**Kick-off: made-to-order tray machine**

Mail-order warehouses pack into the nearest stock carton and ship air. They want an inline machine that turns fanfold corrugated board into an open tray sized for each order, with nobody feeding it. We plan to build 40 a year.

- Output: 1,200 trays an hour, over two shifts.
- Trays: 260 to 530 mm long, 150 to 470 wide, walls 80 to 200 high, as far as the board's width allows. Corners must stay closed in use. Any tray may differ from the last; a size change may take 2 s.
- Board: 3 mm thick and 740 wide, in bales 1,100 long and 1,270 high, on 1,200 x 900 x 144 pallets. Four bales stay on line and the machine picks one. Staff bring them by hand pallet truck.
- Trays leave at 870 mm, the site conveyor's height, each with its order label on one side.
- Trim must reach the site's 1.5 m high bin unaided.
- Bay: 18 m long, 3.4 m wide with doors shut, 3.3 m high.
- Delivery: no section over 7 m or 5 t.
- Supply: 400 V three-phase, 20 kW; air at 6 bar. The hall is dusty.
- Cutting tools, and whatever they cut against, must be changeable without taking out a shaft.
- Guards to ISO 14120 and ISO 13857.
- Works cost: under 200,000 euro.

We are an ordinary special-machinery builder: machining, welding, sheet metal, painting, electrical and final assembly in house. Our lathes take 1,050 mm between centres. Suppliers cover castings, forgings, mouldings, extrusions, springs, gears, printing, heat treatment, coatings, rubber, circuit boards and catalogue automation parts.

# The design

**Four bales in a 3.4 m bay**

1,200 trays an hour is 3.0 s a tray. The longest blank is 530 + 2 x 200 = 930 mm, so feeding is quick and the folding will set the pace.

The bay decides the layout. Four pallets side by side take 4 x 900 = 3,600 mm, which is too wide. Two by two would fit, but half the webs would then have to be shifted sideways. I put all four in one row on the board's centreline, 1,370 mm apart, and carry the webs over a rack on levels 136 mm apart. The line comes to 16.1 m long and 2.98 m high.

Cost decides how a web is picked. A servo feed for each web means four axes, at roughly 2,000 euro each with gearbox, drive and cable. Instead, one 750 W servo turns four 56 mm rollers through toothed belts, and a 32 mm air cylinder presses an idle roller on the chosen web. A second cylinder clamps each web that waits. At 3,600 deg/s the rollers give 10 x 0.176 = 1.76 m/s, so the longest blank passes in 0.53 s.

Three pairs of 100 mm feed rollers then pull the web. Air at 2 bar on a 32 mm piston gives 161 N a side, or 965 N over three pairs; at a friction of 0.6 that grips about 580 N. The motor's 42 N m gives 840 N at the rim. The longest web is nearly 12 m and weighs about 4 kg, so reaching 1.76 m/s in 0.1 s takes about 70 N plus drag.

**A different blank every time**

Dies are out, since every tray may differ. A travelling knife would need about five passes: cut-off, two creases and two slot lines. At 1.5 m/s over 740 mm these take 2.5 s; with the feed that is all of the 3.0 s, before any starts and stops. So I cut on the run, with three rotary stations 336 mm apart: lengthwise creases and trim, then slots, then cross creases and cut-off.

The slot and cross knives run at 137 mm radius against a 135 mm urethane-covered anvil, so they bite 2 mm. Crease rules run at 133.5 mm and leave 1.5 mm, half the board. I assume 8 N per mm of cut, about 6 kN over the width, still to be tested. A 90 mm shaft on a 924 mm span then bends 5FL³/384EI = 0.09 mm; a 70 mm shaft would bend 0.25 mm, a quarter of the 1 mm that the gullets of the serrated edge bite.

The cross-cut drums must change speed between cuts. In aluminium, drums and shaft have about 0.6 kg m², so the servo's 200 N m peak brings them to web speed (13 rad/s) in 0.04 s. Steel drums would need about 0.1 s. With 80 mm walls the drums must also gain about 1 rad on the web between knife and crease rule, which holds the web to about 0.7 m/s there. The drums are hard anodised, because the slot drums also slide on their bores.

Slot drums, crease wheels and trim knives move in mirrored pairs along keyed, hardened shafts. Each pair has one ball screw with right- and left-hand threads, so one 400 W motor does the work of two. The motor gives 720 N; a pair of slot drums is about 50 kg and the turning screw acts like 110 kg more, so they reach 0.5 m/s in about 0.11 s, the motor's rotor left out. The crease and trim shaft lifts 8 mm while its tools move.

That shaft rides in lifting plates outside the side plates, which makes it 1,046 mm long. With its motor end in one piece it would be 1,107 mm, too long for our lathe, so the motor end is a pressed-in stub. The driven anvil takes the same stub, and all three anvil shafts stay one part.

Knives are screwed into open seats, crease wheels and trim knives are split in halves, and the anvil covers are lock-on blankets. All of them change with the shafts in place.

**Standing up the walls**

A mandrel and die would need a set for each size. Instead, two carriages follow the crease lines, and their plough rods raise the side walls as the blank passes the glue guns. Hot melt sets in seconds, so no tape or staples are needed. Keyed paddles raise the end walls through 95 degrees in 0.11 s. The paddle's heel swings on a 98 mm radius under board that lies 100 mm above the shaft, so it never lifts the base.

The front paddles stay put; the rear ones hang from a gantry with 360 mm of travel. At each corner a blade comes down inside the tray, and a 25 mm cylinder presses the glued lap against it with 491 mm² x 0.6 MPa = 295 N.

Two exit arms hold the tray back while the glue cools, then rise 300 mm along their slant. The far arm also carries a swinging rod that steadies front walls over 160 mm high. It moves about 9 kg: 90 N of weight and as much again to reach 1 m/s in 0.1 s, against 360 N rated.

On the outfeed, a bought labeller reaches from 280 to 68 mm off the centreline. That clears the widest tray and touches the narrowest.

**Frame, guards and cables**

At 40 machines a year no mould or casting pattern pays for the structure. Most posts and the rails are sawn S235 tube, and panels are laser-cut and folded. The converter's upper side plates are 20 mm aluminium with milled bores, because they place the rollers. Housings are turned, and one pattern serves all twelve tool and anvil bearings. The tool and anvil bearings are sealed against dust, and the bought control cabinet is IP54.

The frame has five glazed doors towards the operator and three behind; the outfeed has a gate. Each leaf has a coded magnetic lock. Most drives and the cabinet stand on the far side. Cables run in a floor tray, up a riser and through a cross duct, and hang in loops to whatever moves.

Trim falls through a hopper on to one belt conveyor, and a second carries it up a chute.

**Putting it together**

Weld and paint the frame, then set it on its feet. Lower in the selector, slide in the lower scrap conveyor and set down the hopper, then lower in the converter, built on a bench. The folder, gantry and exit arms follow, then electrics and air. The outfeed docks with M8 screws, the doors go on, the chute docks in the same way, and the rack bolts together on site.

**Where it stands against the brief**

- Output: to be tested. Blades down 0.36 s, paddles 0.11, press out and back 0.23, blades up 0.36, the next blank in 0.97 (1.45 m at 1.5 m/s) and the exit arms up 0.30 make 2.3 s, which leaves 0.7 s for ramps, pressing and the hold at the stops, where any tray over about 290 mm long still lies over the front paddles.
- Two shifts: life isn't shown. For knives, anvil covers, cylinders and bearings it has to be worked out at 1,200 cycles an hour before release.
- Length: met, 233 to 593 mm. Width: met, 130 to 530 mm.
- Walls: 80 mm met; the narrowest tray is trimmed at 75 + 80 = 155 mm from the centreline, and the trim knives close to 130 mm. 200 mm is met only from 193 mm tray width. Narrower trays stop at 182 mm, where the slot knives end: missed. The cross drums' end knives must start 250 mm from the centreline instead of 279, because a 150 mm tray's slots end at 75 + 182 = 257 mm; trays can then be 500 mm wide at most.
- Closed corners: glue strength to be tested. Pressing and hold get less than 0.7 s together, so the hot melt must be a grade that sets in that time.
- Size change: to be tested. The slowest move is 262 mm at 0.5 m/s, with 0.16 s for the tool lift, so about 0.7 s plus ramps.
- Four bales on line: met. Bringing them is awkward: the rack leaves 1,210 mm for a 1,200 mm pallet. I traded room for a shorter rack, and a wider pitch would still fit the bay. It must grow to 1,570 mm, which leaves 105 mm on either side of a pallet.
- Outlet at 870 mm and label on one side: met, though on 80 mm walls the label can be only 70 mm high.
- Trim: met; the upper conveyor's head roller is 1.78 m up.
- Bay: met, 16.1 x 3.03 x 2.98 m, screen arm included; 16.7 m long with the wider pitch.
- Delivery: length met; the cabinet with its exit arms and scrap conveyor is 6.2 m. The whole line is estimated at 4.95 t without board, so each section should pass; to be weighed. The cabinet is one weldment, which keeps it true but makes it bulky to paint and ship.
- Supply: 400 V and 6 bar met. Connected load is about 24.6 kW, and 20 kW relies on the axes not peaking together: to be metered.
- Dust: sealed tool and anvil bearings and an IP54 cabinet; the smaller bearings must be ordered sealed too; to be tested in service.
- Tool change with shafts in place: met.
- Guards: missed at the web inlet. The gaps between webs are open and the nearest driven nip is 740 mm in, where ISO 13857 asks for 850. It needs a tunnel. Missed at the chute too: the upper conveyor's cleated return belt is bare from about 1.3 m up, and needs a cover sheet below it. How far one can reach in at the outfeed's open end is still to be checked, and the gate there lacks a handle. The labeller's pad is only 500 mm inside that end, so a light curtain, muted for passing trays, must stop the pad and the exit arms before a hand gets there; the gate needs a handle near its free edge, as a bar like the doors' would hit the pane beside the hinge. For ISO 14120 the fixed panes' and panels' plain screws must become captive ones.
- Works cost: not costed, so the 200,000 euro stays open until the parts list is priced. The shared select drive, paired screws, common housings and tooling-free frame serve it.

To the buyer: the model that follows doesn't yet have the wider pitch, the new end knives, the inlet tunnel, the light curtain, the chute's cover sheet, the captive screws or the gate's handle. Pitch, tunnel, curtain, cover sheet and captive screws protect people, so we won't release the machine without them. The knives hold up only narrow trays with walls over 182 mm, but you asked for those as well, so that miss stays open until the knives are changed.

design.py (build123d, millimetres) builds the pieces and their assembly, and ends with product, the parts list, where each made piece names the folder of its shop programs. Its other words: bodies: what moves as one, the first standing still; joins: how the copies of a body hold; joints: a tree, each at 0 in the pose drawn; stops: copies that meet at the end of a range; loops: pins that close a linkage; couples: gears, screws, belts and cables; cables: drawn only; order: each copy with the way it comes from, and how far; show: about six seconds of the product at work; beside: lies by the product; yearly: how many are made in a year; spec: the ratings, loads, sizes and flows of such a product; drives: what moves each axis; tools: tool points with their payload. Part 1 of 7:

FILE: design.py
"""Inline tray maker. Four fanfold webs come in from +x; one is fed, cut, creased, glued and folded, and the tray leaves toward -x."""
import math
from collections import defaultdict
from contextlib import contextmanager

from build123d import *


STEEL, SHAFT_STEEL, BRIGHT, STAINLESS = "mild steel S235", "hardened shaft steel", "structural steel S355", "stainless steel 304"
PLATE_ALU, SHEET_ALU, PROFILE_ALU = "aluminium 6061-T6", "aluminium 5052-H32", "aluminium 6063-T6"
WHITE, BLACK, GREY, BOARD = "#e6e3df paint", "#292625 paint", "#a9a8a8 paint", "#a8844a paint"
PITCH = {3: 0.5, 4: 0.7, 5: 0.8, 6: 1.0, 8: 1.25, 10: 1.5, 12: 1.75, 16: 2.0, 20: 2.5}
CLEAR = {3: 3.4, 4: 4.5, 5: 5.5, 6: 6.6, 8: 9, 10: 11, 12: 13.5, 20: 22}
CAP_HEAD = {3: (5.5, 2.5), 4: (7, 3), 5: (8.5, 4), 6: (10, 5), 8: (13, 6), 10: (16, 8), 12: (18, 10)}  # ISO 4762: head, key
BUTTON_HEAD = {5: (9.5, 2.75, 3), 6: (10.5, 3.3, 4), 8: (14, 4.4, 5), 10: (17.5, 5.5, 6)}  # ISO 7380: head, height, key
WASHERS = {6: (6.4, 18, 1.6), 8: (8.4, 24, 2)}  # ISO 7093: bore, outside, thickness
FLANGE_HEAD = {5: (12, 1), 10: (24, 2)}  # diameter, thickness
RIVET_NUTS = {5: (7, 13), 6: (9, 15), 8: (11, 18)}  # hole and length, for walls too thin to tap
UP, DOWN, NEAR, FAR, OUTWARD, INWARD = (0, 0, 1), (0, 0, -1), (0, -1, 0), (0, 1, 0), (-1, 0, 0), (1, 0, 0)
SIDES = (-1, 1)

# Board
BOARD_Z, BOARD_T, WEB_W = 870, 3, 740
CREASE_Y = 190
WALL_H = WEB_W / 2 - CREASE_Y
TRAY, TRAY_X, OPEN_TRAY_X, BLANK_X, WAY_OUT = (350, 238), -1660, 688, 1960, 4800

# Cabinet frame. Sections are width, height, wall.
CAB_L, NEAR_Y, FAR_Y = 5640, -705, 1435
POST, SLIM_POST, PANEL_POST = (160, 80, 4), (50, 80, 4), (395, 80, 4)
POST_Z = (100, 1990)
POST_H = POST_Z[1] - POST_Z[0]
DOOR_PITCH = 975
MID_POST_X = POST[0] + 2 * DOOR_PITCH
PANEL_POST_X = MID_POST_X + POST[0] + DOOR_PITCH
LAST_POST_X = CAB_L - SLIM_POST[0]
FAR_POST_X = (0, 1305, 1305 + POST[0] + DOOR_PITCH)
FAR_SLIM_X = FAR_POST_X[2] + POST[0] + 2 * DOOR_PITCH
CROSS_TUBE, SILL, BASE_Z = (120, 120, 5), (80, 120, 5), 175
BASE_TOP = BASE_Z + CROSS_TUBE[1] / 2
CROSS_X = (60, 2170, 3540, 5580)
CROSS_Y = (NEAR_Y + POST[1], FAR_Y - POST[1] - SILL[0])
FOOT_Y = (-565, 1180)
FOOT_PLATE = (80, 20)
FRAME_Y = 470  # outer faces of the base channels and of the converter
CHANNEL_Z, CHANNEL_FLANGE, CHANNEL_T = (75, 385), 90, 10
CHANNEL_X = (CROSS_X[0] + CROSS_TUBE[0] / 2, 2480, CROSS_X[3] - CROSS_TUBE[0] / 2)
FORK_TUBES = ((965, 100), (4470, 180))  # x, width
FORK_H = 100
TOP_RAIL, FASCIA_T, FASCIA_OUT, FASCIA_H, FASCIA_SLOPE = (80, 100, 4), 2, 10, 105, 110
RAIL_OUT = FASCIA_OUT - FASCIA_T
RAIL_Z = POST_Z[1] + TOP_RAIL[1] / 2
ROOF_Z = POST_Z[1] + TOP_RAIL[1]
MID_Y = (NEAR_Y + FAR_Y) / 2
ROOF_SPAN = FAR_Y - NEAR_Y + 2 * RAIL_OUT - 2 * TOP_RAIL[0]
MAST_X, MAST_Y, BEAM_POST_X = 2230, -545, 5500
ROOF_RAIL_X = (TOP_RAIL[0] / 2 - RAIL_OUT, 1750, MAST_X, BEAM_POST_X, CAB_L + RAIL_OUT - TOP_RAIL[0] / 2)
END_POST_H = POST_Z[1] - BASE_TOP
END_POST_Y = 740
INLET_BAR_Z, FILLER_Y, INLET_PANE_SCREW_Z = 1185, 530, (1260, 1590, 1920)
DUCT, DUCT_Z, RISER_Y = (80, 200, 3), 1400, 1050
LOOM_RAIL, LOOM_RAIL_X = (70, 100, 3, 1520), (120, 2400, 3925)  # width, height, wall, length
STOP_Z, STOP_HOLE, STOP_X, HORN_Z = 1365, 22.5, (80, 3325), 1920
AISLE_STOP_X, STOP_BRACKET, INLET_STOP_Y = (1385, 2520, 4560), (90, 80, 4), 615  # stop buttons in the aisle and at the bales' end
KEYPAD, KEYPAD_AT = (190, 138), (3503, 1375)
ARM_TUBE, ARM_X, ARM_Z, ARM_REACH, ARM_DROP = (60, 60, 3), 3450, 1925, 590, 400
ARM_FOOT, ARM_BOLTS = (130, 240, 10), [(x, z) for x in (-50, 50) for z in (-190, 20)]
SCREEN, SCREEN_Z, SCREEN_TURN, NECK_D = (490, 315, 45), 1345, -60, 48
MAST_H, LAMP_D, LAMP_H, LAMP_RING = 320, 68, 78, 16
STACK_LIGHT = "stack light 70 mm on a mast, four LED tiers 24 V 2 W"
VESA = [(x, z) for x in (-50, 50) for z in (-50, 50)]  # VESA 100, M4

# Doors
STILE, STILE_WALL, STILE_SLOT, STILE_CORE = 45, 2.5, (8.2, 9), 6.8
HINGE_GAP, MEETING_GAP, DOOR_INSET, DOOR_SWING = 11, 9, 25, 90
PIVOT_BLOCK, PIVOT_BOLT = (56, 44, 20), 12
HINGE_X = HINGE_GAP + STILE / 2
DOOR_SPAN = DOOR_PITCH - HINGE_GAP - MEETING_GAP - STILE
DOOR_Z = (POST_Z[0] + PIVOT_BLOCK[2], POST_Z[1] - PIVOT_BLOCK[2] - 3)
DOOR_H = DOOR_Z[1] - DOOR_Z[0]
PIVOT_Z = (DOOR_Z[0] - PIVOT_BLOCK[2] / 2, DOOR_Z[1] + 1 + PIVOT_BLOCK[2] / 2)
DOOR_RAIL_DROP, BAR_Z, BAR_D, BAR_OUT, PANE_T = 40, 578, 18, 13, 6
BAR_ROOM, BAR_STUB, BAR_BEND = 40, 45, 36  # the bar is cranked to leave a hand room
PANE_LAP, END_PANE_SCREW_Z = 7, (330, 850, 1250, 1800)
DOOR_BLOCK_Z, GATE_BLOCK_Z = (60, 900), (120, 700)  # the blocks that the panes are bolted to
DOOR_STOP, DOOR_STOP_OUT = (45, 30, 8), 30
LOCK, LOCK_BOLTS, LOCK_GRIP, LOCK_PLATE_T = (44, 30, 105), [(-12, 0), (12, 0)], 53, 8
ARMATURE, ARMATURE_BOLTS, ARMATURE_SINK = (40, 90, 8), (55, 80), 3.5  # screws, down from the top of the stile
LOCK_IN = DOOR_INSET + STILE / 2 + ARMATURE[2] + LOCK[1] / 2

# Outfeed
OUT_X, OUT_Y, OUT_Z, OUT_TUBE = (-1930, -310), 335, (100, 1840), (50, 50, 3)
OUT_MID = (OUT_X[0] + OUT_X[1]) / 2
OUT_SPAN = OUT_X[1] - OUT_X[0] - 2 * OUT_TUBE[0]
OUT_POST_Y = OUT_Y - OUT_TUBE[0] / 2
OUT_FOOT_X = (-1745, -525)
BAND_Z, BAND_T, OUT_TIE_Z = (750, 850), 3, 715
MULLION, MULLION_X = (110, 50, 3), -1167
PANEL_SCREW_X, LEDGE = (-735, -270, 270, 735), (30, 6)
GATE_Z = (920, 1767)
GATE_SPAN = OUT_X[1] - OUT_TUBE[0] - HINGE_X - (MULLION_X + MULLION[0] / 2 + MEETING_GAP + STILE / 2)
WINDOW_Z = (BAND_Z[1], OUT_Z[1] - OUT_TUBE[0])
WINDOW_X = {"near": (OUT_X[0] + 53, MULLION_X - 58), "labeller": (OUT_X[0] + 53, -1185), "far": (-1175, OUT_X[1] - 53)}
CLIP, CLIP_IN = (50, 30, 6), 45
WING_X, WING_Y, WING_Z, WING_SCREW_Z = OUT_X[1] - OUT_TUBE[0] / 2, {-1: 535, 1: 722}, (110, OUT_Z[1]), (400, 1050, 1680)
CORNER_BLOCK, CORNER_STAGGER = (25, 50), 15
BLOCK_IN = (PANE_T + CORNER_BLOCK[0]) / 2
WING_BLOCK_Y = {side: y - PANE_T - CORNER_BLOCK[0] / 2 for side, y in WING_Y.items()}
END_PANE_Y = NEAR_Y + POST[1] / 2 + 20
ROOF_SCREW_X = (-720, 0, 720)
BEARER_X, BEARER, SHELF_T = (-1590, -1200, -480), (60, 15), 8
LABELLER_X, LABELLER_BOLTS = -1390, [(x, y) for x in (-95, 150) for y in (730, 920)]
TAMP_Y, TAMP_STROKE, TAMP_RODS = 280, 212, [(x, 75) for x in (-15, 65)]  # drawn back, the pad clears the widest tray
SIDE_GUIDE_X, SIDE_GUIDE_Y, SIDE_GUIDE_Z, SIDE_BRACKET_X = (-1630, -1310), (-281, -275), (872, 912), (-1480, -1420)
MID_CLIP_Z, PANEL_CLIP_Z, BAND_SCREWS, GUSSET = 1320, 450, [(x, z) for x in (-665, -615) for z in (30, 70)], (45, 70, 4)
LEDGE_Z = (OUT_Z[0] + OUT_TUBE[1] + LEDGE[0] / 2, BAND_Z[0] - 10)
GATE_PIVOT_Z = (GATE_Z[0] - PIVOT_BLOCK[2] / 2, GATE_Z[1] + 1 + PIVOT_BLOCK[2] / 2)
GATE_RAIL_Z = (DOOR_RAIL_DROP, GATE_Z[1] - GATE_Z[0] - DOOR_RAIL_DROP)
REELS = ((820, 175, 300), (440, 420, 110), (440, 305, 110), (650, 335, 110))  # y, height over the shelf, diameter

# Chute
CHUTE_X, CHUTE_Y, CHUTE_T, CHUTE_Z = (5950, 6870), 400, 3, 165
CHUTE_SLOPE, CHUTE_LIP_Z, CHUTE_TOP, CHUTE_NECK_Z = 46, 530, 1910, 1285
CHUTE_RUN = (CHUTE_TOP - CHUTE_LIP_Z) / math.sin(math.radians(CHUTE_SLOPE))
CHUTE_RAIL, CHUTE_TIE, CHUTE_FOOT_Y = (60, 120, 3), (60, 60, 3), 225
CHUTE_TIE_X = (6055, CHUTE_X[1] - CHUTE_TIE[0] / 2)
DECK_FROM, DECK_SPLIT, CHUTE_FRONT_TOP = 450, 1290, 320
INCLINE_UNDER, INCLINE, INCLINE_BEARERS, CLEAT = 89, (-240, 1830), (150, 1050), (20, 4, 230)  # the scrap conveyor in the chute, along its slope

# Rack and bales; the first bale is the one nearest the machine
BALES, BALE_PITCH, LEVEL_PITCH = 4, 1370, 136
PALLET, PALLET_X = (1200, 900, 144), 8770
BALE, BALE_X = (1100, WEB_W, 1270), 8845
COLUMN, COLUMN_X, COLUMN_H = (100, 100, 5), 8685, 1160
BASE_BOX, BASE_BOX_H, RACK_PLATE = (150, 200, 5), 290, (160, 600, 10)
ANCHORS = [(x, y) for x in (-50, 50) for y in (-278, 278)]
CRANK, CRANK_RUNS = (80, 60, 4), ((530, 13), (490, 38), (480, 58))  # length, lean from upright
CAP_T = 5
RACK_TUBE, HEAD_TUBE, HEAD_X, RACK_Y = (50, 50, 3), (200, 50, 4), 7850, (-580, 740)
LEVEL_Z = COLUMN_H + CAP_T + sum(run * math.cos(math.radians(lean)) for run, lean in CRANK_RUNS)  # underside of the lowest level
RACK_TOP, BEAM_X, FLOOR_TIE, FLOOR_TIE_Y = 2980, (5350, 8400), (60, 10), 150
RAIL_FLANGE, RAIL_BOLTS, DROP_BOLTS, BEAM_LUG_Y = (130, 50, 6), [(-45, 0), (45, 0)], [(0, -45), (0, -75)], 665
BEAM_Y = RACK_Y[1] - RACK_TUBE[0] / 2
WEB_FOLDS = (((9820, 1745), (9040, 2225), (8220, 2425), (7800, 2448)),
             ((11200, 1840), (10465, 2305), (9485, 2540), (8700, 2588)),
             ((12570, 1940), (11970, 2340), (11010, 2665), (10220, 2724)),
             ((13870, 2015), (13225, 2510), (12560, 2790), (11600, 2865)))
WEB_LOOPS = ((7180, 450, 6220, 600), (6995, 500, 6335, 650), (6950, 650, 6260, 650), (6905, 800, 6135, 700))  # crest x, radius, trough x, radius
WEB_PITCH, SELECT_Z0, GUIDE_DROP = 112, 702, 92
SELECT_Z = [SELECT_Z0 + k * WEB_PITCH for k in range(BALES)]
GUIDE_X, GUIDE_BEND, GUIDE_FLARE = (4965, 5075, 5295, 5610), 450, 12
GUIDE_ROD_X, GUIDE_ROD_D, GUIDE_ROD_DROP = (4985, CAB_L - 65), 20, 26

# Standard sizes
SPIGOT, END_PLAY = 8, 1  # how far a housing or a motor's pilot reaches into its plate; the room at each shaft's near shoulder
DOWEL, DOWEL_TIGHT, DOWEL_SLIP = (8, 30), 7.98, 8.02
STUB_BORE, STUB_TIGHT, STUB_L, STUB_RELIEF = 24, 0.05, 75, (25, 25)  # H7/u6; the relief keeps the fit from swelling the bearing's seat
SEATS = {50: (90, 20, 110, 186), 25: (52, 15, 62, 95, 78, 6), 20: (47, 14, 56, 90, 74, 6)}  # 6210, 6205, 6204: outside, width; spigot, flange, bolt circle, screw
SOCKET = {35: 55, 25: 40, 20: 32}  # depth of a motor's hollow shaft
KEYS = {20: (6, 6, 3.5, 2.8), 25: (8, 7, 4, 3.3), 32: (10, 8, 5, 3.3), 35: (10, 8, 5, 3.3), 70: (20, 12, 7.5, 4.9), 90: (25, 14, 9, 5.4)}  # DIN 6885: width, height, depth in shaft and hub
GUIDES = {20: (20, 17.5, 30, 63, 77, 53, 40, 5, 6), 25: (23, 22, 36, 70, 84, 57, 45, 6, 8)}  # rail width, height; block height, width, length, hole pitches; screws
RAIL_PITCH = 60
SCREW_D, NUT, NUT_BOLTS = 25, (40, 70, 62, 10), 51  # DIN 69051 nut: body, length, flange, its thickness; bolt circle
CYLINDERS, PRESS_GRIP = {32: (112, 48, 58), 25: (93, 42, 78)}, 16  # guided cylinders: width, thickness, length
STROKES = {32: 20, 25: 40}  # each meets the board before its own end
LANES, BELT_W, TOOTHED_T = (15, 37), 20, 3  # HTD 8M belts side by side on one pulley
PULLEY_Y, PULLEY_W, ANVIL_TEETH, ROLLER_TEETH = 392, 52, 56, 24
TENSIONER, ECCENTRIC = (72, 44), 4  # the smallest roller that the back of an 8M belt bears
TENSIONER_OFF = {"Anvil belt": 73.7, "Feed belt": 44.5, "Select belt": 49.3}  # from the line of centres: each takes up one tooth's pitch

# Converter
PLATE_Y, PLATE_T = 450, 20
SHOULDER_Y = FRAME_Y - SPIGOT
CONVERTER_X, LOWER_Z, UPPER_Z, LAP_Z = (2565, 4445), (330, 600), (530, 1135), 565
LAP_X = (2640, 2918, 3254, 3590, 3900, 4127, 4400)
LEG_X, LEG_Z = (2690, 3140), 100
CONVERTER_BOLTS = [(2775, 160), (3055, 160), *((x, 345) for x in (2620, 3300, 3700, 4100, 4330))]
TOOL_X, ANVIL_D, ANVIL_W, SHAFT_D, TOOL_SHAFT = (2750, 3086, 3422), 270, 770, 70, 90
ANVIL_Z, TOOL_Z = BOARD_Z - ANVIL_D / 2, BOARD_Z + ANVIL_D / 2
ANVIL_TUBE, BLANKET_RIB = (250, 12), (10, 740, 5)
ANVIL_SEAT = (230, 18)  # bored true to the turned outside, it centres the tube on an end disc
KNIFE_SPIGOT, KNIFE_FLANGE_T, MOTOR_FLANGE_T, MOTOR_PILOT, KNIFE_BOLTS = 18, 18, 12, 90, [(x, z) for x in (-72, 72) for z in (-28, 28)]
KNIFE_SET, KNIFE_BOLT_HOLE, SHELF_Z = 2, 14.5, 1095  # jack screws in the plates' upper edge set the cross and slot knives up or down by this much
LIFT, LIFT_RAIL, LIFT_RAIL_X, LIFT_PLATE, LIFT_TIE = 8, 140, 125, (320, 84, 184, 70), (30, 180)  # plate: wings, their height, middle, ear; tie bar: diameter, height
LIFT_Y = FRAME_Y + GUIDES[20][2]
LIFT_CYLINDER, LIFT_ROD, LIFT_GRIP, LIFT_CYLINDER_BOLTS = (100, 80, 60), 15, 38, [(x, z) for x in (-41, 41) for z in (-15, -45)]
LIFTING_HOLES, LAP_DOWEL_X = ((2650, 1070), (3900, 1010)), (2780, 4265)
DRUM_D, DRUM_W, DRUM_BOSS, NOTCH_R, BLADE_T, COLLAR_D, COLLAR_W = 240, 186, 6, 92, 3, 125, 26
DRUM_COAT = 0.05  # hard anodising, since a slot drum slides on its own bore and keyway; half of it grows outward
BLADE_W, BLADE_SEATS = DRUM_W / 2, (0, 90, 180, 270)
BLADE_BOLTS = [(105, z) for z in (20, BLADE_W - 20)]
CUT_R, TRIM_R, CREASE_R = ANVIL_D / 2 + 2, ANVIL_D / 2 + 1, ANVIL_D / 2 - BOARD_T / 2  # knives bite into the anvil's cover; rules halve the board
TEETH, TOOTH_H = 15, 1
HUB_D, HUB_W, HUB_BOLTS, HUB_NECK, HUB_FLANGE = 152, 45, 110, 131.5, 6
WHEEL_T, WHEEL_RIM, CARRIER_D, CARRIER_SPIGOT, CARRIER_BOLTS = 10, 3, 210, 150, 180
TOOL_BACK = WHEEL_T - WHEEL_RIM / 2  # from a tool's edge to its hub
FORK_T, FORK_R, FORK_PLAY, FORK_BOLTS, BUFFER_D, BUFFER_H = 12, (78, 96), 0.1, [(11, -44), (11, -60)], 16, 15
FOLLOWER = (16, 11, 16)  # KR 16: roller, its width, stud
FORK_BACK = TOOL_BACK + HUB_FLANGE + FOLLOWER[0] / 2 + FORK_PLAY  # from a tool's edge to the middle of its fork
DEFLECTOR_X, DEFLECTOR_Z, DEFLECTOR_T, SHOE_Y = 2600, 932, 6, (356, 366)
SHOE = ((22, 0), (32, -10), (-34, -56), (-34, -32), (-20, 0))
TOOL_KEY = 860
CREASE_RANGE, TRIM_Y, TRIM_RANGE = (65, 265), WEB_W / 2 + 2, (130, 392)
FLAP_IN = 3.5  # the crease wheels step in by this much along the flaps, so that these lie inside the walls
SLOT_IN = FLAP_IN + DRUM_BOSS - TOOL_BACK
SETTER_X, SETTER_Z, SETTER_RAIL, TOWER_Z, TOWER_W = (2918, 3254, 3590), 1152, 896, 1215, 110
SETTER_BEAM, SETTER_BOLTS, SETTER_LEAD, NUT_BLOCK, NUT_BLOCK_GRIP = (110, 25), 40, 10, (70, 56, 104), 60
FEED_X, FEED_D, ROLLER_SHAFT, FEED_TUBE = (4047, 4207, 4367), 100, 32, (88, 4)
FEED_Z = (BOARD_Z - FEED_D / 2, BOARD_Z + BOARD_T + FEED_D / 2)
CHOCK, CHOCK_Y, CHOCK_BOLT, CHOCK_GRIP, FEED_LIFT = (100, 36, 96), FRAME_Y + 2, 40, 60, (-10, 2.5)  # air presses the upper rollers on board from 1.5 to 7 thick
DECK_BAR, DECK_BOLTS, DECK_X = (60, 15), 18, (2918, 3254, 3590, 3900, 4127, 4287)
DECK_LEAD, DECK_LEAD_ANGLE = 7, 30  # the upstream edge of a deck bar lifts a drooping or warped leading edge
DECK_Z, EDGE_CELL_DROP = BOARD_Z - 1 - DECK_BAR[1] / 2, 3
HOOD = ((2565, 1140), (2615, 1245), (2740, 1245), (2850, 1140))
HOOD_BOLTS = [(x, 1116) for x in (2620, 2820)]
TRIM_TRAY_X, TRIM_TRAY_L, HOPPER, FLANGE_BOLT_IN = (2300, 3350), 1350, ((385, 595), (228, 490)), 45
SCRAP_AT, SCRAP_RUN, SCRAP_BEARER_X = (2190, 433), 3630, (2300, 3800, 5300)
SCRAP_BELT, SCRAP_RAIL, SCRAP_Z, SCRAP_ROLLER, SCRAP_BEARER = (460, 2), (232, 258), (-48, 52), 50, (60, 10)
SCRAP_BOLT_Y = sum(SCRAP_RAIL) / 2

# Web selector
SELECT_X, SELECT_TOP, NIP_X, NIP_D = (4560, 5010), 1168, 4860, 56
SELECT_FOOT_X = (4680, 4890)
NIP_ROLLER, NIP_STROKE, CLAMP_STROKE, NIP_BAR_X, NIP_BAR_H = (32, 160), 7, 10, 4942, 68
NIP_ARM, NIP_PINS, NIP_PIN_D, NIP_LUG_T, NIP_SHOE = (12, 18), (44, 160), 12, 8, (41, 60, 22)  # the piston's pin and the pivot, from the roller
NIP_RISE = BOARD_T + NIP_ROLLER[0] / 2
NIP_ANGLE = round(math.degrees(math.asin(NIP_STROKE / (NIP_PINS[1] - NIP_PINS[0]))), 2)
NIP_BAR_RISE = WEB_PITCH - NIP_BAR_H / 2  # the next web lies on the bar's upper edge
NIP_BAR_Z = [z + NIP_BAR_RISE for z in (SELECT_Z0 - WEB_PITCH, *SELECT_Z)]
CLAMP_Y, CLAMP_SHOE, CLAMP_GRIP = -190, (60, 100, 24), 16
# The lowest web climbs between two rolled sheets; the same pair, turned over, leads the highest one down, and the two others run between the pairs.
FUNNEL = ((4828, 695), (4722, 695), (4502, 863), (4400, 863)), ((4838, 712), (4727, 712), (4553, 845), (4498, 864))
FUNNEL_BENDS, FUNNEL_CHEEK = ((280, 280), (285, 315)), ((4790, 692), (4790, 724), (4720, 738), (4650, 778), (4650, 748), (4720, 700))
FUNNEL_T = 2
INLET_X = GUIDE_ROD_X[1] + SLIM_POST[0] / 2
GUIDE_Y, GUIDE_W, GUIDE_WALL, GUIDE_BOSS = WEB_W / 2 + 2, 90, 6, (40, 22)

# Folder
STAND_FOOT, STAND_BOLTS, STAND_T = (130, 76, 12), 48, 12
BASE_PLATES, BASE_T = ((170, 370), (1990, 2130)), 20
WIDTH_RAIL_X, WIDTH_RAIL, WIDTH_SCREW = (290, 2050), 700, (1080, 521)
BASE_PLATE_Z = CHANNEL_Z[1] + BASE_T
CARRIAGE_X, CARRIAGE_T, CARRIAGE_IN, CARRIAGE_FOOT = (250, 2090), 15, 3, (84, 80, 12)
CARRIAGE_Z = (BASE_PLATE_Z + GUIDES[25][2] + CARRIAGE_FOOT[2], BOARD_Z - 2)
RIB_X, RIB_T = (1440, 1760), 6
CAGE = ((300, 700), (300, 1010), (215, 1185), (110, 1270), (20, 1270))  # out from the crease, height
PLOUGH_D, PLOUGH_FROM, PLOUGH_TO, PLOUGH_BEND, PLOUGH_FLARE = 12, (45, 850), (12, 895), 60, 15
PLOUGH_X = (2085, 2030, 1870, 1700, 400)
PLOUGH_POST_X, PLOUGH_STAY_X, RIB_EDGE_Z = (480, 1480), 1990, 830
HOLDER_IN, HOLDER_T, HOLDER_X, GUN_AT, GUN_BOLTS = 8, 6, (1650, 1850), (1695, 1030), [(-18, 0), (18, 0)]
# A corner press is measured from its corner of the tray: u into the tray from the end crease, v outward from the side crease.
SADDLE_T, SADDLE_BLOCK, SADDLE_RAIL, SADDLE_RAIL_X, DRAG_BOLTS = 10, (-44, 836), 460, 1145, [(-60, 760), (-60, 785)]
CORNER_LIFT, CORNER_LONGER, CORNER_U, CORNER_TOP, CORNER_FOOT_T = 250, 270, 55, 873, 12
BOW_U, BOW_THROAT, BACKING_V, BACKING_Z = (100, 110), 1205, (-10, -4), (BOARD_Z + BOARD_T + 0.5, 1040)
FLAP_SHOE, FLAP_SHOE_Z = ((-150, 52), (-150, 30), (-110, 4), (-40, 4), (-8, 30), (-8, 52)), (925, 931)
PRESS_Z, PRESS_STROKE, PRESS_PLATE = 960, 35, (110, 108, 6)
PRESS_FACE = BOARD_T + PRESS_STROKE
FOLD_Z, FOLD_SHAFT, PADDLE_Y, PADDLE_T, FOLD_ANGLE = 770, 25, 51, 15, 95
PADDLE_REACH, PADDLE_KNEE = (20, 270), 115  # the heel of its face swings below the board, so that the lowest wall rides on the face
PADDLE_RISE = BOARD_Z - 4 - FOLD_Z
FRONT_X, REAR_X = OPEN_TRAY_X - BOARD_T - PADDLE_RISE, 1060
GANTRY_X, GANTRY_Y, GANTRY_BEAM, GANTRY_BEAM_X = 950, 215, (80, 160, 4), (ROOF_RAIL_X[0], 1900)
AXIS_SECTION, AXIS_X, AXIS_BOLT_X, SPACING_RANGE = 80, (400, 1540), (440, 850, 1150, 1500), (-40, 320)
AXIS_Z = POST_Z[1] - GANTRY_BEAM[1] - 10
SLIDER, SLIDER_BOLTS = (280, 76, 12), [(x, y) for x in (-110, 110) for y in (-25, 25)]
YOKE, YOKE_Z, HEAD_Y, HEAD_X_SPAN = (120, 120, 3), 1445, 420, (790, 1110)
HEAD_BOLTS = [(GANTRY_X + x, YOKE_Z + z) for x in (-85, 85) for z in (-40, 40)]
EXIT_ARM, EXIT_ARM_LEAN, EXIT_ARM_STROKE, ARM_PLATE = (-35, 315, 1372), 24, 300, (150, 435, 8)
ARM_SLIDE_BOLTS, ARM_PAD_BOLTS = [(y, z) for y in (-18, 18) for z in (70, 190)], [(y, z) for y in (-20, 20) for z in (280, 520)]
ARM_BACK, LEG_AT, LEG_W, LEG_T, FINGER_Y = 80, 15, 50, 15, 20
TUCKER_Z, TUCKER_REACH, TUCKER_D, TUCKER_LEVER_T = 1230, 190, 20, 12
STOP_FACE_X = LEG_AT + TUCKER_D / 2
MELTER, MELTER_AT, MELTER_GLAND = (500, 350, 275), (1485, 695), (130, 62, 25)
MELTER_BOLTS, MELTER_SHELF_X = [(x, y) for x in (-265, 265) for y in (-120, 120)], (1250, 1485, 1720)

# Conveyors; wheels are x, z and radius, negative where the belt's outside runs on them
BED, CHEEK_T, FLAT_BELT, IDLER_D, DRIVE_D = (80, 40, 4), 8, (70, 2), 60, 130
BED_Z = BOARD_Z - FLAT_BELT[1] - BED[1]
IDLER_Z, SNUB_Z = BOARD_Z - FLAT_BELT[1] - IDLER_D / 2, BOARD_Z - 2 * FLAT_BELT[1] - 1.5 * IDLER_D
TRANSPORT = ((200, 620, DRIVE_D / 2), (295, SNUB_Z, -IDLER_D / 2), (2560, IDLER_Z, IDLER_D / 2), (200, IDLER_Z, IDLER_D / 2))
CONVEYOR = ((-1790, 620, DRIVE_D / 2), (-1695, SNUB_Z, -IDLER_D / 2), (100, IDLER_Z, IDLER_D / 2), (-1970, IDLER_Z, IDLER_D / 2), (-1885, SNUB_Z, -IDLER_D / 2))
TRANSPORT_BED_X, CONVEYOR_BED_X, EJECTOR_X = (240, 2520), (-1935, 65), 2250
DOCK_Y, DOCK_Z, DOCK_BOLTS, DOCK_T = 220, (135, 190), 35, 8
CASTOR_AT, CASTOR_BOLTS = (5440, FRAME_Y + 55, 140), [(x, y) for x in (-40, 40) for y in (-30, 30)]

# Electrics and air
ENCLOSURE, ENCLOSURE_AT = (950, 500, 1700), (4620, 910, BASE_TOP)
ENCLOSURE_BOLTS = [(x, y) for x in (80, 850) for y in (305, 345)]
MAINS_ENTRY, HANDLE_D, FAN_AT, FAN_BOLTS = (760, 300), 64, (400, 330), [(x, z) for x in (-88, 88) for z in (-88, 88)]
OUTLET_AT, ENCLOSURE_HINGE_Z, ENCLOSURE_LOCK_Z = (400, 1450), (200, 850, 1500), (450, 1250)
PANEL_STUDS, PANEL_Y = [(x, z) for x in (70, 880) for z in (250, 1620)], 22
DEVICES = {  # width, height, depth, places on the mounting plate
    "Isolator": (90, 130, 110, [(820, 1500)]),
    "Breakers": (220, 90, 75, [(620, 1500)]),
    "Line filter": (70, 200, 120, [(440, 1480)]),
    "Contactor": (55, 110, 115, [(330, 1500), (250, 1500)]),
    "Power supply": (120, 125, 130, [(140, 1500)]),
    "Motion controller": (190, 125, 100, [(730, 1200)]),
    "Safety controller": (110, 115, 115, [(550, 1200)]),
    "Network switch": (45, 115, 90, [(440, 1200)]),
    "Supply module": (90, 320, 250, [(820, 820)]),
    "Servo drive": (62, 320, 250, [(730 - 64 * k, 820) for k in range(9)]),
    "Terminals": (600, 50, 55, [(480, 420)]),
}
SIGNAL_BOARD, SIGNAL_BOARD_AT, SIGNAL_BOARD_BOLTS = (160, 100, 1.6), (250, 1200), [(x, y) for x in (-74, 74) for y in (-44, 44)]
TRAY_Y, CABLE_TRAY, CABLE_TRAY_X = 1050, (280, 50, 3), (70, 2340)
AIR_INLET, AIR_UNIT_AT, VALVES_AT, NIP_VALVES_AT, AIR_BOLT = (270, 600), (420, 600), (760, 600), (4360, 470), 56
AIR_BOLTS, AIR_BAR_T = [(x + dx, z) for x, z in (AIR_UNIT_AT, VALVES_AT) for dx in (-AIR_BOLT, AIR_BOLT)], 10
BACK_Y = FAR_Y - 13 - AIR_BAR_T
FRAME_EARTH, DOOR_EARTH, OUTFEED_EARTH_Y = (CROSS_X[2], 800), (760, 200), 200
CONDUIT_D, CONDUIT_Y, CONDUIT_Z, CONDUIT_SLACK, LUG_BOLT_Z = 38, (-482, -528), (1290, 1520), 170, (1205, 1245)
LOOP_D, LOOP_X, LOOP_Z = 20, (1635, 1657, 1679), (1283, 1420)
BIGHT_X, BIGHT_V, BIGHT_Z = 1385, 140, 700  # a rear press's hose hangs in one free bight between its carriage and its saddle
PHOTOCELL_X = (2300, -200)  # on the transport's and the outfeed's bed
BED_BOLT_X = (*(x + dx for x in (FRONT_X, WIDTH_SCREW[0], *SELECT_FOOT_X) for dx in (-STAND_BOLTS, STAND_BOLTS)),
              *(x for x0, x1 in BASE_PLATES for x in (x0 + 30, x1 - 30)), *TRIM_TRAY_X)


# Features

def plane(axis, at):
    """The sketch plane square to an axis; its coordinates are the other two, in the order x, y, z."""
    return {"X": Plane.YZ.offset(at), "Y": Plane.XZ.offset(-at), "Z": Plane.XY.offset(at)}[axis]


def either(half):
    return -half, half


def raise_sketch(sketch, axis, span, mode=Mode.ADD):
    extrude(plane(axis, span[0]) * sketch, amount=span[1] - span[0], dir={"X": INWARD, "Y": FAR, "Z": UP}[axis], mode=mode)


def block(x, y, z, mode=Mode.ADD):
    with Locations((sum(x) / 2, sum(y) / 2, sum(z) / 2)):
        Box(abs(x[1] - x[0]), abs(y[1] - y[0]), abs(z[1] - z[0]), mode=mode)


def rod(axis, d, span, spots=((0, 0),), mode=Mode.ADD):
    middle = plane(axis, sum(span) / 2)
    with Locations(*[middle.location * Pos(*spot) for spot in spots]):
        Cylinder(d / 2, abs(span[1] - span[0]), mode=mode)


def drill(axis, d, span, spots=((0, 0),)):
    rod(axis, d, span, spots, Mode.SUBTRACT)


def holes(d, spots):
    with Locations(*spots):
        Circle(d / 2, mode=Mode.SUBTRACT)


def window(u, v, radius=8, mode=Mode.SUBTRACT):
    with Locations((sum(u) / 2, sum(v) / 2)):
        RectangleRounded(abs(u[1] - u[0]), abs(v[1] - v[0]), radius, mode=mode)


def blank(u, v, radius=3):
    window(u, v, radius, Mode.ADD)


def circle_of(d, count, start=45):
    return [(d / 2 * math.cos(a), d / 2 * math.sin(a)) for a in (math.radians(start + 360 * k / count) for k in range(count))]


def grid(us, vs):
    return [(u, v) for u in us for v in vs]


def shifted(spots, du, dv):
    return [(u + du, v + dv) for u, v in spots]


def tube(axis, section, span):
    """A length of rectangular hollow section."""
    w, h, wall = section
    with BuildSketch() as ring:
        RectangleRounded(w, h, 1.5 * wall)
        RectangleRounded(w - 2 * wall, h - 2 * wall, 0.5 * wall, mode=Mode.SUBTRACT)
    raise_sketch(ring.sketch, axis, span)


def turned(*profile, mode=Mode.ADD):
    """Revolves (diameter, z) corners about Z."""
    with BuildSketch(Plane.XZ) as half:
        Polygon(*[(d / 2, z) for d, z in profile], align=None)
    revolve(half.sketch, Axis.Z, mode=mode)


def folded(points, t, radii):
    """The section of a folded strip. points: corners of one face, with the thickness to their left; radii: inside each fold."""
    points = [Vector(p) for p in points]
    radii = radii if isinstance(radii, (list, tuple)) else [radii] * len(points)
    ways = [(b - a).normalized() for a, b in zip(points, points[1:])]
    lefts = [Vector(-w.Y, w.X) for w in ways]
    edges = []
    for offset in (0, t):
        last = points[0] + lefts[0] * offset
        for k, radius in zip(range(1, len(ways)), radii):
            turn = math.atan2(ways[k - 1].cross(ways[k]).Z, ways[k - 1].dot(ways[k]))
            back = (radius + t * (turn > 0)) * math.tan(abs(turn) / 2)
            start, end = points[k] - ways[k - 1] * back + lefts[k - 1] * offset, points[k] + ways[k] * back + lefts[k] * offset
            edges += [Edge.make_line(last, start), Edge.make_tangent_arc(start, ways[k - 1], end)]
            last = end
        edges.append(Edge.make_line(last, points[-1] + lefts[-1] * offset))
    edges += [Edge.make_line(points[k], points[k] + lefts[k] * t) for k in (0, -1)]
    return Face(Wire.combine(edges)[0])


def belt_round(wheels, t):
    """The section of a belt round (u, v, radius) wheels, taken anticlockwise; a negative radius lies outside the loop."""
    rims = []
    for offset in (t, 0):
        circles = [(Vector(u, v), r + offset if r > 0 else r - t + offset) for u, v, r in wheels]
        runs = []
        for (a, ra), (b, rb) in zip(circles, circles[1:] + circles[:1]):
            heading = math.atan2((b - a).Y, (b - a).X) + math.asin((ra - rb) / (b - a).length)
            right = Vector(math.sin(heading), -math.cos(heading))
            runs.append((a + right * ra, b + right * rb))
        edges = [e for (a, b), (c, _) in zip(runs, runs[1:] + runs[:1]) for e in (Edge.make_line(a, b), Edge.make_tangent_arc(b, b - a, c))]
        rims.append(Wire(edges))
    return Face(rims[0], rims[1:])


# Entries of the piece list

def made(folder, material, finish, **words):
    return {"folder": folder, "material": material, "finish": finish, **words}


def bought(name, finish, grams, threads=(), **words):
    return {"bought": name, "finish": finish, "grams": grams, **({"threads": list(threads)} if threads else {}), **words}


def prop(name, finish, grams, material):
    return bought(name, finish, grams, material=material, prop=True)


def male(d, z0, z1, pitch=None):
    return {"male": True, "d": d, "pitch": pitch or PITCH[d], "from": [0, 0, z0], "to": [0, 0, z1]}


def female(d, start, end):
    return {"male": False, "d": d, "pitch": PITCH[d], "from": list(start), "to": list(end)}


# Fasteners

def make_cap_screw(d, length):
    head, key = CAP_HEAD[d]
    with BuildPart() as screw:
        turned((0, -length), (d - 1.2, -length), (d, 0.6 - length), (d, 0), (head, 0), (head, 0.9 * d), (head - 0.2 * d, d), (0, d))
        with BuildSketch(plane("Z", d)):
            RegularPolygon(key / 2, 6, major_radius=False)
        extrude(amount=-0.55 * d, mode=Mode.SUBTRACT)
    return screw.part


def make_button_screw(d, length):
    head, height, key = BUTTON_HEAD[d]
    with BuildPart() as screw:
        turned((0, -length), (d - 1.2, -length), (d, 0.6 - length), (d, 0), (head, 0), (head, 0.15 * height), (0.9 * head, 0.4 * height), (0.45 * head, height), (0, height))
        with BuildSketch(plane("Z", height)):
            RegularPolygon(key / 2, 6, major_radius=False)
        extrude(amount=-0.6 * height, mode=Mode.SUBTRACT)
    return screw.part


def make_flange_screw(d, length):
    (flange, t), (head, height, key) = FLANGE_HEAD[d], BUTTON_HEAD[d] if d < 10 else (CAP_HEAD[d][0], d, CAP_HEAD[d][1])
    crown = [(0.9 * head, t + 0.3 * height), (0.45 * head, t + height)] if d < 10 else [(head, t + height - 1), (head - 2, t + height)]
    with BuildPart() as screw:
        turned((0, -length), (d - 1.2, -length), (d, 0.6 - length), (d, 0), (flange, 0), (flange, t), (head, t), *crown, (0, t + height))
        with BuildSketch(plane("Z", t + height)):
            RegularPolygon(key / 2, 6, major_radius=False)
        extrude(amount=-0.6 * height, mode=Mode.SUBTRACT)
    return screw.part


def make_washer(d):
    bore, outside, t = WASHERS[d]
    with BuildPart() as washer:
        turned((bore, 0), (outside, 0), (outside, t), (bore, t))
    return washer.part


def rivet_thread(d):
    length = RIVET_NUTS[d][1]
    return [female(d, (0, 0, -length / 2 + 1), (0, 0, -length))]


def make_rivet_nut(d):
    hole, length = RIVET_NUTS[d]
    with BuildPart() as nut:  # setting it throws up a bulb behind the wall; drawn as a plain sleeve
        turned((d + 0.4, 0), (hole + 0.04, 0), (hole + 0.04, 0.5 - length), (hole - 1, -length), (d, -length), (d, 1 - length / 2), (d + 0.4, 1 - length / 2))
    return nut.part


def make_thin_nut():
    with BuildPart() as nut:
        with BuildSketch():
            RegularPolygon(8, 6, major_radius=False)
            Circle(5, mode=Mode.SUBTRACT)
        extrude(amount=5)
    return nut.part


def make_dowel():
    d, length = DOWEL
    with BuildPart() as pin:
        turned((0, 0), (d - 1, 0), (d, 1.6), (d, length - 1.6), (d - 1, length), (0, length))
    return pin.part


def make_set_screw(d, length):
    with BuildPart() as screw:
        turned((0, -length), (d - 1.2, -length), (d, 0.6 - length), (d, 0), (0, 0))
        with BuildSketch():
            RegularPolygon(d / 4, 6, major_radius=False)
        extrude(amount=-d / 2, mode=Mode.SUBTRACT)
    return screw.part


# Cabinet frame

def make_foot_stem():
    with BuildPart() as stem:
        turned((0, 22), (20, 22), (20, 214), (18, 215), (0, 215))
        with BuildSketch(plane("Z", 28)):
            RegularPolygon(12, 6, major_radius=False)
        extrude(amount=15)
    return stem.part


def make_foot_pad():
    with BuildPart() as pad:
        turned((0, 0), (96, 0), (100, 3), (100, 14), (84, 22), (40, 28), (20, 28), (20, 22), (0, 22))
    return pad.part


def make_foot_nut():
    with BuildPart() as nut:
        with BuildSketch():
            RegularPolygon(15, 6, major_radius=False)
            Circle(10, mode=Mode.SUBTRACT)
        extrude(amount=10)
    return nut.part


def make_foot_plate():
    with BuildPart() as plate:
        with BuildSketch():
            RectangleRounded(FOOT_PLATE[0], 40, 4)
            holes(20, [(0, 0)])
        extrude(amount=-FOOT_PLATE[1])
    return plate.part


def cross_tube(start):
    with BuildPart() as bar:
        tube("Y", CROSS_TUBE, (start, CROSS_Y[1]))
        drill("Z", CLEAR[20], (-CROSS_TUBE[1], 0), grid([0], FOOT_Y))
        for end, z in zip(SIDES, DOCK_Z):
            drill("X", RIVET_NUTS[8][0], (0, end * CROSS_TUBE[0]), [(side * DOCK_Y + dy, z - BASE_Z) for side in SIDES for dy in either(DOCK_BOLTS)])
    return bar.part


def make_cross_tube():
    return cross_tube(CROSS_Y[0])


def make_long_cross_tube():
    return cross_tube(NEAR_Y + PANEL_POST[2])


def make_sill():
    with BuildPart() as sill:
        tube("X", SILL, (0, CAB_L / 2))
    return sill.part


def fork_tube(width):
    with BuildPart() as bar:
        tube("Y", (width, FORK_H, 4), either(FRAME_Y + 8))
    return bar.part


def make_narrow_fork_tube():
    return fork_tube(FORK_TUBES[0][1])


def make_wide_fork_tube():
    return fork_tube(FORK_TUBES[1][1])


def base_channel(bay, side):
    """The origin lies on the floor under the web's outer face, at the downstream end."""
    x0, x1 = CHANNEL_X[bay:bay + 2]
    within = lambda spots: [(x - x0, v) for x, v in spots if x0 < x < x1]
    corners = [(-side * CHANNEL_FLANGE, CHANNEL_Z[0]), (0, CHANNEL_Z[0]), (0, CHANNEL_Z[1]), (-side * CHANNEL_FLANGE, CHANNEL_Z[1])]
    with BuildPart() as channel:
        raise_sketch(folded(corners[::side], CHANNEL_T, 16), "X", (0, x1 - x0))
        with BuildSketch(plane("Y", 0)):
            for x, (w, h) in within([(x, CROSS_TUBE[:2]) for x in CROSS_X] + [(x, (w, FORK_H)) for x, w in FORK_TUBES]):
                blank((x - w / 2 - 0.2, x + w / 2 + 0.2), (BASE_Z - h / 2 - 0.2, BASE_Z + h / 2 + 0.2), 6)
        extrude(amount=CHANNEL_T, both=True, mode=Mode.SUBTRACT)
        if bay:
            drill("Y", 10, either(CHANNEL_T), within(CONVERTER_BOLTS))
        drill("Z", 10, (CHANNEL_Z[1] - CHANNEL_T, CHANNEL_Z[1]), within(grid(BED_BOLT_X + MELTER_SHELF_X * (side > 0), [-side * FLANGE_BOLT_IN])))
    return channel.part


def make_near_folder_channel():
    return base_channel(0, -1)


def make_far_folder_channel():
    return base_channel(0, 1)


def make_near_converter_channel():
    return base_channel(1, -1)


def make_far_converter_channel():
    return base_channel(1, 1)


def pivot_holes(section, heights, span):
    drill("X", RIVET_NUTS[6][0], span, grid([DOOR_INSET - section[1] / 2 + y for y in either(PIVOT_BOLT)], heights))


def post(section):
    """Posts stand on their own axis, with the outer face toward -y."""
    tube("Z", section, (0, POST_H))
    pivot_holes(section, [z - POST_Z[0] for z in PIVOT_Z], either(section[0]))


def make_post():
    with BuildPart() as upright:
        post(POST)
    return upright.part


def open_post(section):
    """Folded, and open at the back for the switches' nuts and wires"""
    w, depth, t = section
    raise_sketch(folded([(-w / 2, depth / 2), (-w / 2, -depth / 2), (w / 2, -depth / 2), (w / 2, depth / 2)], t, t), "Z", (0, POST_H))
    pivot_holes(section, [z - POST_Z[0] for z in PIVOT_Z], (0, w))


def make_corner_post():
    with BuildPart() as upright:
        open_post(POST)
        drill("Y", STOP_HOLE, (-POST[1], 0), grid([0], [STOP_Z - POST_Z[0], HORN_Z - POST_Z[0]]))
        drill("X", RIVET_NUTS[6][0], (-POST[0], 0), grid([20], [z - POST_Z[0] for z in END_PANE_SCREW_Z]))
    return upright.part


def make_slim_post():
    with BuildPart() as upright:
        post(SLIM_POST)
    return upright.part


def make_panel_post():
    w, depth, _ = PANEL_POST
    on_face = lambda spots: shifted(spots, -PANEL_POST_X - w / 2, -POST_Z[0])
    with BuildPart() as panel:
        open_post(PANEL_POST)
        drill("Y", STOP_HOLE, either(depth), on_face([(STOP_X[1], STOP_Z), KEYPAD_AT, (ARM_X, ARM_Z)]))
        drill("Y", CLEAR[8], either(depth), on_face(shifted(ARM_BOLTS, ARM_X, ARM_Z)))
        drill("Y", CLEAR[5], either(depth), on_face(shifted(grid(either(70), [0]), *KEYPAD_AT)))
    return panel.part


def make_arm_backing():
    with BuildPart() as plate:
        with BuildSketch(Plane.XZ):
            blank((PANEL_POST_X + 10 - ARM_X, PANEL_POST_X + PANEL_POST[0] - 10 - ARM_X), (-ARM_FOOT[1], 38), 6)
            holes(8, ARM_BOLTS)
            holes(STOP_HOLE, [(0, 0)])
        extrude(amount=-ARM_FOOT[2])
    return plate.part


def make_end_post():
    with BuildPart() as upright:
        tube("Z", SLIM_POST, (0, END_POST_H))
    return upright.part


def make_guide_post():
    with BuildPart() as upright:
        tube("Z", SLIM_POST, (0, END_POST_H))
        drill("Y", GUIDE_ROD_D + 0.3, either(SLIM_POST[1]), grid([0], [z + GUIDE_DROP - GUIDE_ROD_DROP - BASE_TOP for z in SELECT_Z]))
        drill("X", 25, either(SLIM_POST[0]), grid([0], [z - BASE_TOP for z in (1340, 1372, 1404)]))  # cable entry, three holes for a slot
        drill("X", RIVET_NUTS[5][0], (0, SLIM_POST[0]), grid([0], [z - BASE_TOP for z in INLET_PANE_SCREW_Z]))
    return upright.part


def make_inlet_bar():
    with BuildPart() as bar:
        tube("Y", (40, 40, 3), either(FRAME_Y))
    return bar.part


def make_inlet_panel():
    with BuildPart() as panel:
        with BuildSketch(Plane.YZ):
            blank(either(FRAME_Y), (0, 500))
            window(either(260), (135, 335))
        extrude(amount=3)
    return panel.part


def make_top_rail():
    with BuildPart() as rail:
        tube("X", TOP_RAIL, (0, CAB_L / 2 + RAIL_OUT))
    return rail.part


def make_roof_rail():
    with BuildPart() as rail:
        tube("Y", TOP_RAIL, either(ROOF_SPAN / 2))
    return rail.part

def fascia(span, mitred):
    """The outer face lies on y = 0 and the top slopes toward +y; mitred lists the ends (-1, 1) that meet a corner."""
    slope = Plane((0, 0, FASCIA_H), x_dir=INWARD, z_dir=(0, -1, 1))
    rise = FASCIA_SLOPE * math.sqrt(2)
    with BuildPart() as sheet:
        raise_sketch(folded([(FASCIA_SLOPE, FASCIA_H + FASCIA_SLOPE), (0, FASCIA_H), (0, 0)], FASCIA_T, FASCIA_T), "X", span)
        with BuildSketch(slope):
            for end in mitred:
                x = span[end > 0]
                Polygon((x, 3), (x - end * 3, 3), (x - end * (FASCIA_SLOPE + 1), rise + 1), (x, rise + 1), align=None)
        extrude(amount=-FASCIA_T, mode=Mode.SUBTRACT)
    return sheet.part


def make_left_fascia():
    return fascia((2 - CAB_L / 2 - RAIL_OUT, 0), [-1])


def make_right_fascia():
    return fascia((0, CAB_L / 2 + RAIL_OUT - 2), [1])


def make_end_fascia():
    return fascia(either((FAR_Y - NEAR_Y) / 2 + RAIL_OUT - 2), SIDES)


def make_back_panel():
    with BuildPart() as panel:
        with BuildSketch(Plane.XZ):
            blank((0, FAR_POST_X[1] - POST[0]), (0, END_POST_H))
            holes(21, shifted([AIR_INLET], -POST[0], -BASE_TOP))
        extrude(amount=3)
    return panel.part


def make_air_bar():
    with BuildPart() as bar:
        block((AIR_BOLTS[0][0] - 20, AIR_BOLTS[-1][0] + 20), (0, AIR_BAR_T), (AIR_UNIT_AT[1] - 20, AIR_UNIT_AT[1] + 20))
        drill("Y", 6, (0, AIR_BAR_T), AIR_BOLTS)
    return bar.part


def end_sheet(y0, y1, buttons=()):
    with BuildPart() as panel:
        with BuildSketch(Plane.YZ):
            blank((y0, y1), (0, END_POST_H))
            for y in buttons:
                holes(STOP_HOLE, [(y, STOP_Z - BASE_TOP)])
        extrude(amount=3)
    return panel.part


def make_end_panel():
    return end_sheet(END_POST_Y + SLIM_POST[1] / 2, FAR_Y - POST[1])


def make_near_filler():
    return end_sheet(NEAR_Y + SLIM_POST[1], -FILLER_Y)


def make_far_filler():
    return end_sheet(FILLER_Y, END_POST_Y - SLIM_POST[1] / 2, [INLET_STOP_Y])


def make_inlet_pane():
    with BuildPart() as pane:
        with BuildSketch(Plane.YZ):
            blank(either(FILLER_Y - 3), (INLET_BAR_Z + 25, POST_Z[1] - 5))
            holes(7, grid(either(FRAME_Y + SLIM_POST[1] / 2), INLET_PANE_SCREW_Z))
        extrude(amount=PANE_T)
    return pane.part


def make_mesh_guard():
    with BuildPart() as mesh:
        rod("Z", 4, (0, 1300), grid([35], range(-250, 100, 50)))
        rod("Y", 4, (-260, 90), grid([32], range(25, 1300, 250)))
        for z in (25, 1275):
            block((0, 33), (10, 30), (z - 10, z + 10))
    return mesh.part


def make_end_pane():
    with BuildPart() as pane:
        with BuildSketch(Plane.YZ):
            blank((-20, 175), (0, END_POST_H - 10))
            holes(8, grid([0], [z - BASE_TOP for z in END_PANE_SCREW_Z]))
            holes(7, grid([-WING_BLOCK_Y[-1] - END_PANE_Y], [z - BASE_TOP for z in WING_SCREW_Z]))
        extrude(amount=-PANE_T)
    return pane.part


def make_cross_duct():
    w, h, t = DUCT
    with BuildPart() as duct:
        raise_sketch(folded([(w, h / 2), (0, h / 2), (0, -h / 2), (w, -h / 2)], t, t), "Y", (CROSS_Y[0], RISER_Y - h / 2))
        with BuildSketch(Plane.YZ):
            with Locations((160, 35), (230, -15), (350, -15), (420, 35)):
                SlotOverall(55, 14, rotation=90)
            with Locations((0, LOOP_Z[1] - DUCT_Z - 10)):
                Circle(18)
        extrude(amount=t, mode=Mode.SUBTRACT)
    return duct.part


def make_riser_duct():
    w, h, t = DUCT
    with BuildPart() as duct:
        raise_sketch(folded([(w, h / 2), (0, h / 2), (0, -h / 2), (w, -h / 2)], t, t), "Z", (0, POST_Z[1] - DUCT_Z + h / 2))
        block((0, t), either(h / 2 - 10), (560, 665), Mode.SUBTRACT)
        block((15, w - 12), (-h / 2, t - h / 2), (20, h - 20), Mode.SUBTRACT)
    return duct.part


def make_roof_pad():
    with BuildPart() as pad:
        with BuildSketch():
            blank(either(32), either(60))
            holes(6, grid([0], either(42)))
        extrude(amount=10)
    return pad.part


# Doors

def stile_section():
    half, wall = STILE / 2, STILE_WALL
    rib = 7.5
    with BuildSketch() as section:
        Rectangle(STILE, STILE)
        with PolarLocations(half, 4):
            Rectangle(2 * STILE_SLOT[1], STILE_SLOT[0], mode=Mode.SUBTRACT)
        with PolarLocations(0, 4):
            Polygon((rib, rib), (half - wall, rib), (half - wall, half - wall), (rib, half - wall), align=None, mode=Mode.SUBTRACT)
        Circle(STILE_CORE / 2, mode=Mode.SUBTRACT)
    return section.sketch


def armature_holes(length):
    """Tapped right through, from the floor of one slot to the other's."""
    drill("Y", 6, either(STILE), grid([0], [length - drop for drop in ARMATURE_BOLTS]))


def glazing_bar(length):
    raise_sketch(stile_section(), "Z", (0, length))
    for span in ((0, 24), (length - 24, length)):
        drill("Z", 8, span)


def stile_holes(rails, blocks):
    """(diameter, spots) of the holes along the leaf."""
    return (CLEAR[8], grid([0], rails)), (CLEAR[5], grid([BLOCK_IN], blocks))


DOOR_STILE_HOLES = (*stile_holes([DOOR_H - DOOR_RAIL_DROP], DOOR_BLOCK_Z), (CLEAR[6], [(-BAR_OUT, BAR_Z - DOOR_Z[0])]))
GATE_STILE_HOLES = stile_holes(GATE_RAIL_Z, GATE_BLOCK_Z)


def stile(length, cross_holes):
    with BuildPart() as upright:
        glazing_bar(length)
        for d, spots in cross_holes:
            drill("X", d, either(STILE), spots)
        armature_holes(length)
    return upright.part


def make_door_stile():
    return stile(DOOR_H, DOOR_STILE_HOLES)


def make_door_rail():
    with BuildPart() as rail:
        glazing_bar(DOOR_SPAN - STILE)
    return rail.part


def tie_rod(d, length, thread, depth):
    with BuildPart() as bar:
        rod("Z", d, either(length / 2))
        for end in SIDES:
            drill("Z", thread, (end * length / 2, end * (length / 2 - depth)))
    return bar.part


def bent_rod(d, corners, radius):
    """Round bar along corners in the XY plane."""
    with BuildLine() as path:
        FilletPolyline(*corners, radius=radius)
    with BuildSketch(Plane(corners[0], z_dir=Vector(corners[1]) - Vector(corners[0]))) as section:
        Circle(d / 2)
    sweep(section.sketch, path.wire())


def bar_points():
    half, crank = (DOOR_SPAN - STILE) / 2, PANE_T / 2 + BAR_ROOM + BAR_D / 2 - BAR_OUT
    left = [(-half, 0, 0), (BAR_STUB - half, 0, 0), (BAR_STUB + crank - half, -crank, 0)]
    return left + [(-x, y, z) for x, y, z in left[::-1]]


def make_door_bar():
    with BuildPart() as bar:
        bent_rod(BAR_D, bar_points(), BAR_BEND)
        for end in SIDES:
            drill("X", 6, (end * (DOOR_SPAN - STILE) / 2, end * ((DOOR_SPAN - STILE) / 2 - 22)))
    return bar.part


def pane(w, h, screws=()):
    with BuildPart() as sheet:
        with BuildSketch(plane("Y", 0)):
            blank((0, w), (0, h))
            if screws:
                holes(7, screws)
        extrude(amount=PANE_T / 2, both=True)
    return sheet.part


def leaf_pane(span, h, foot, blocks):
    """foot: how far its lower edge lies above the stiles' ends."""
    w, edge = span - STILE + 2 * PANE_LAP, PANE_LAP + CORNER_BLOCK[0] / 2
    return pane(w, h, grid((edge, w - edge), [z + CORNER_STAGGER - foot for z in blocks]))


DOOR_PANE_FOOT, GATE_PANE_FOOT = 5, GATE_RAIL_Z[0] + STILE / 2 - PANE_LAP


def make_door_pane():
    return leaf_pane(DOOR_SPAN, DOOR_H - DOOR_RAIL_DROP - STILE / 2 + PANE_LAP - DOOR_PANE_FOOT, DOOR_PANE_FOOT, DOOR_BLOCK_Z)


def make_door_stop():
    reach, h, t = DOOR_STOP
    with BuildPart() as tab:
        with BuildSketch(Plane.YZ):
            blank((-reach, 0), either(h / 2), 2)
            holes(6, [(-DOOR_STOP_OUT, 0)])
        extrude(amount=t / 2, both=True)
    return tab.part


def make_pivot_block():
    length, w, h = PIVOT_BLOCK
    with BuildPart() as pivot:
        block((0, length), either(w / 2), either(h / 2))
        drill("Z", CAP_HEAD[8][0] + 0.2, either(h), [(HINGE_X, 0)])
        drill("X", CLEAR[6], (0, length), grid(either(PIVOT_BOLT), [0]))
    return pivot.part


def make_lock_plate():
    with BuildPart() as plate:
        with BuildSketch():
            blank(either(LOCK[0] / 2), either(LOCK[1] / 2 + 18))
            holes(5, LOCK_BOLTS)
        extrude(amount=-LOCK_PLATE_T)
    return plate.part


def make_door_lock():
    with BuildPart() as lock:
        block(either(LOCK[0] / 2), either(LOCK[1] / 2), (-LOCK[2], 0))
        drill("Z", CLEAR[5], (-LOCK_GRIP, 0), LOCK_BOLTS)
        drill("Z", CAP_HEAD[5][0] + 1.5, (-LOCK[2], -LOCK_GRIP), LOCK_BOLTS)
        rod("Y", 12, (LOCK[1] / 2, LOCK[1] / 2 + 12), [(0, -LOCK[2] / 2)])
    return lock.part


def make_lock_armature():
    w, h, t = ARMATURE
    with BuildPart() as plate:
        block(either(w / 2), (-h, 0), (0, t))
        drill("Z", CLEAR[6], (0, t), grid([0], [-drop for drop in ARMATURE_BOLTS]))
        drill("Z", BUTTON_HEAD[6][0] + 1, (t - ARMATURE_SINK, t), grid([0], [-drop for drop in ARMATURE_BOLTS]))
    return plate.part


# Operator's fittings

def make_stop_button():
    with BuildPart() as button:
        turned((0, -45), (20, -45), (20, -16), (22, -16), (22, 12), (30, 12), (30, 30), (42, 32), (42, 44), (34, 50), (0, 52))
    return button.part


def make_stop_collar():
    with BuildPart() as collar:
        turned((22, 0), (62, 0), (62, 4), (40, 12), (22, 12))
    return collar.part


def make_panel_nut():
    with BuildPart() as nut:
        turned((22, 0), (30, 0), (30, 8), (22, 8))
    return nut.part


def make_stop_bracket():
    w, h, t = STOP_BRACKET
    with BuildPart() as tab:
        with BuildSketch(Plane.YZ):
            blank((-w, 0), either(h / 2))
            holes(STOP_HOLE, [(-w / 2, 0)])
        extrude(amount=t)
    return tab.part


def make_horn():
    with BuildPart() as horn:
        turned((0, -40), (20, -40), (20, -16), (22, -16), (22, 0), (56, 0), (54, 8), (20, 8), (20, 3), (0, 3))
    return horn.part


def make_keypad():
    with BuildPart() as pad:
        with BuildSketch():
            RectangleRounded(*KEYPAD, 4)
        extrude(amount=14)
        rod("Z", 16, (-25, 0))
        drill("Z", 5, (0, 10), grid(either(70), [0]))
    return pad.part


def make_arm_foot():
    with BuildPart() as foot:
        with BuildSketch(Plane.XZ):
            blank(either(ARM_FOOT[0] / 2), (40 - ARM_FOOT[1] - 10, 45), 6)
            holes(CLEAR[8], ARM_BOLTS)
            holes(STOP_HOLE, [(0, 0)])
        extrude(amount=ARM_FOOT[2])
    return foot.part
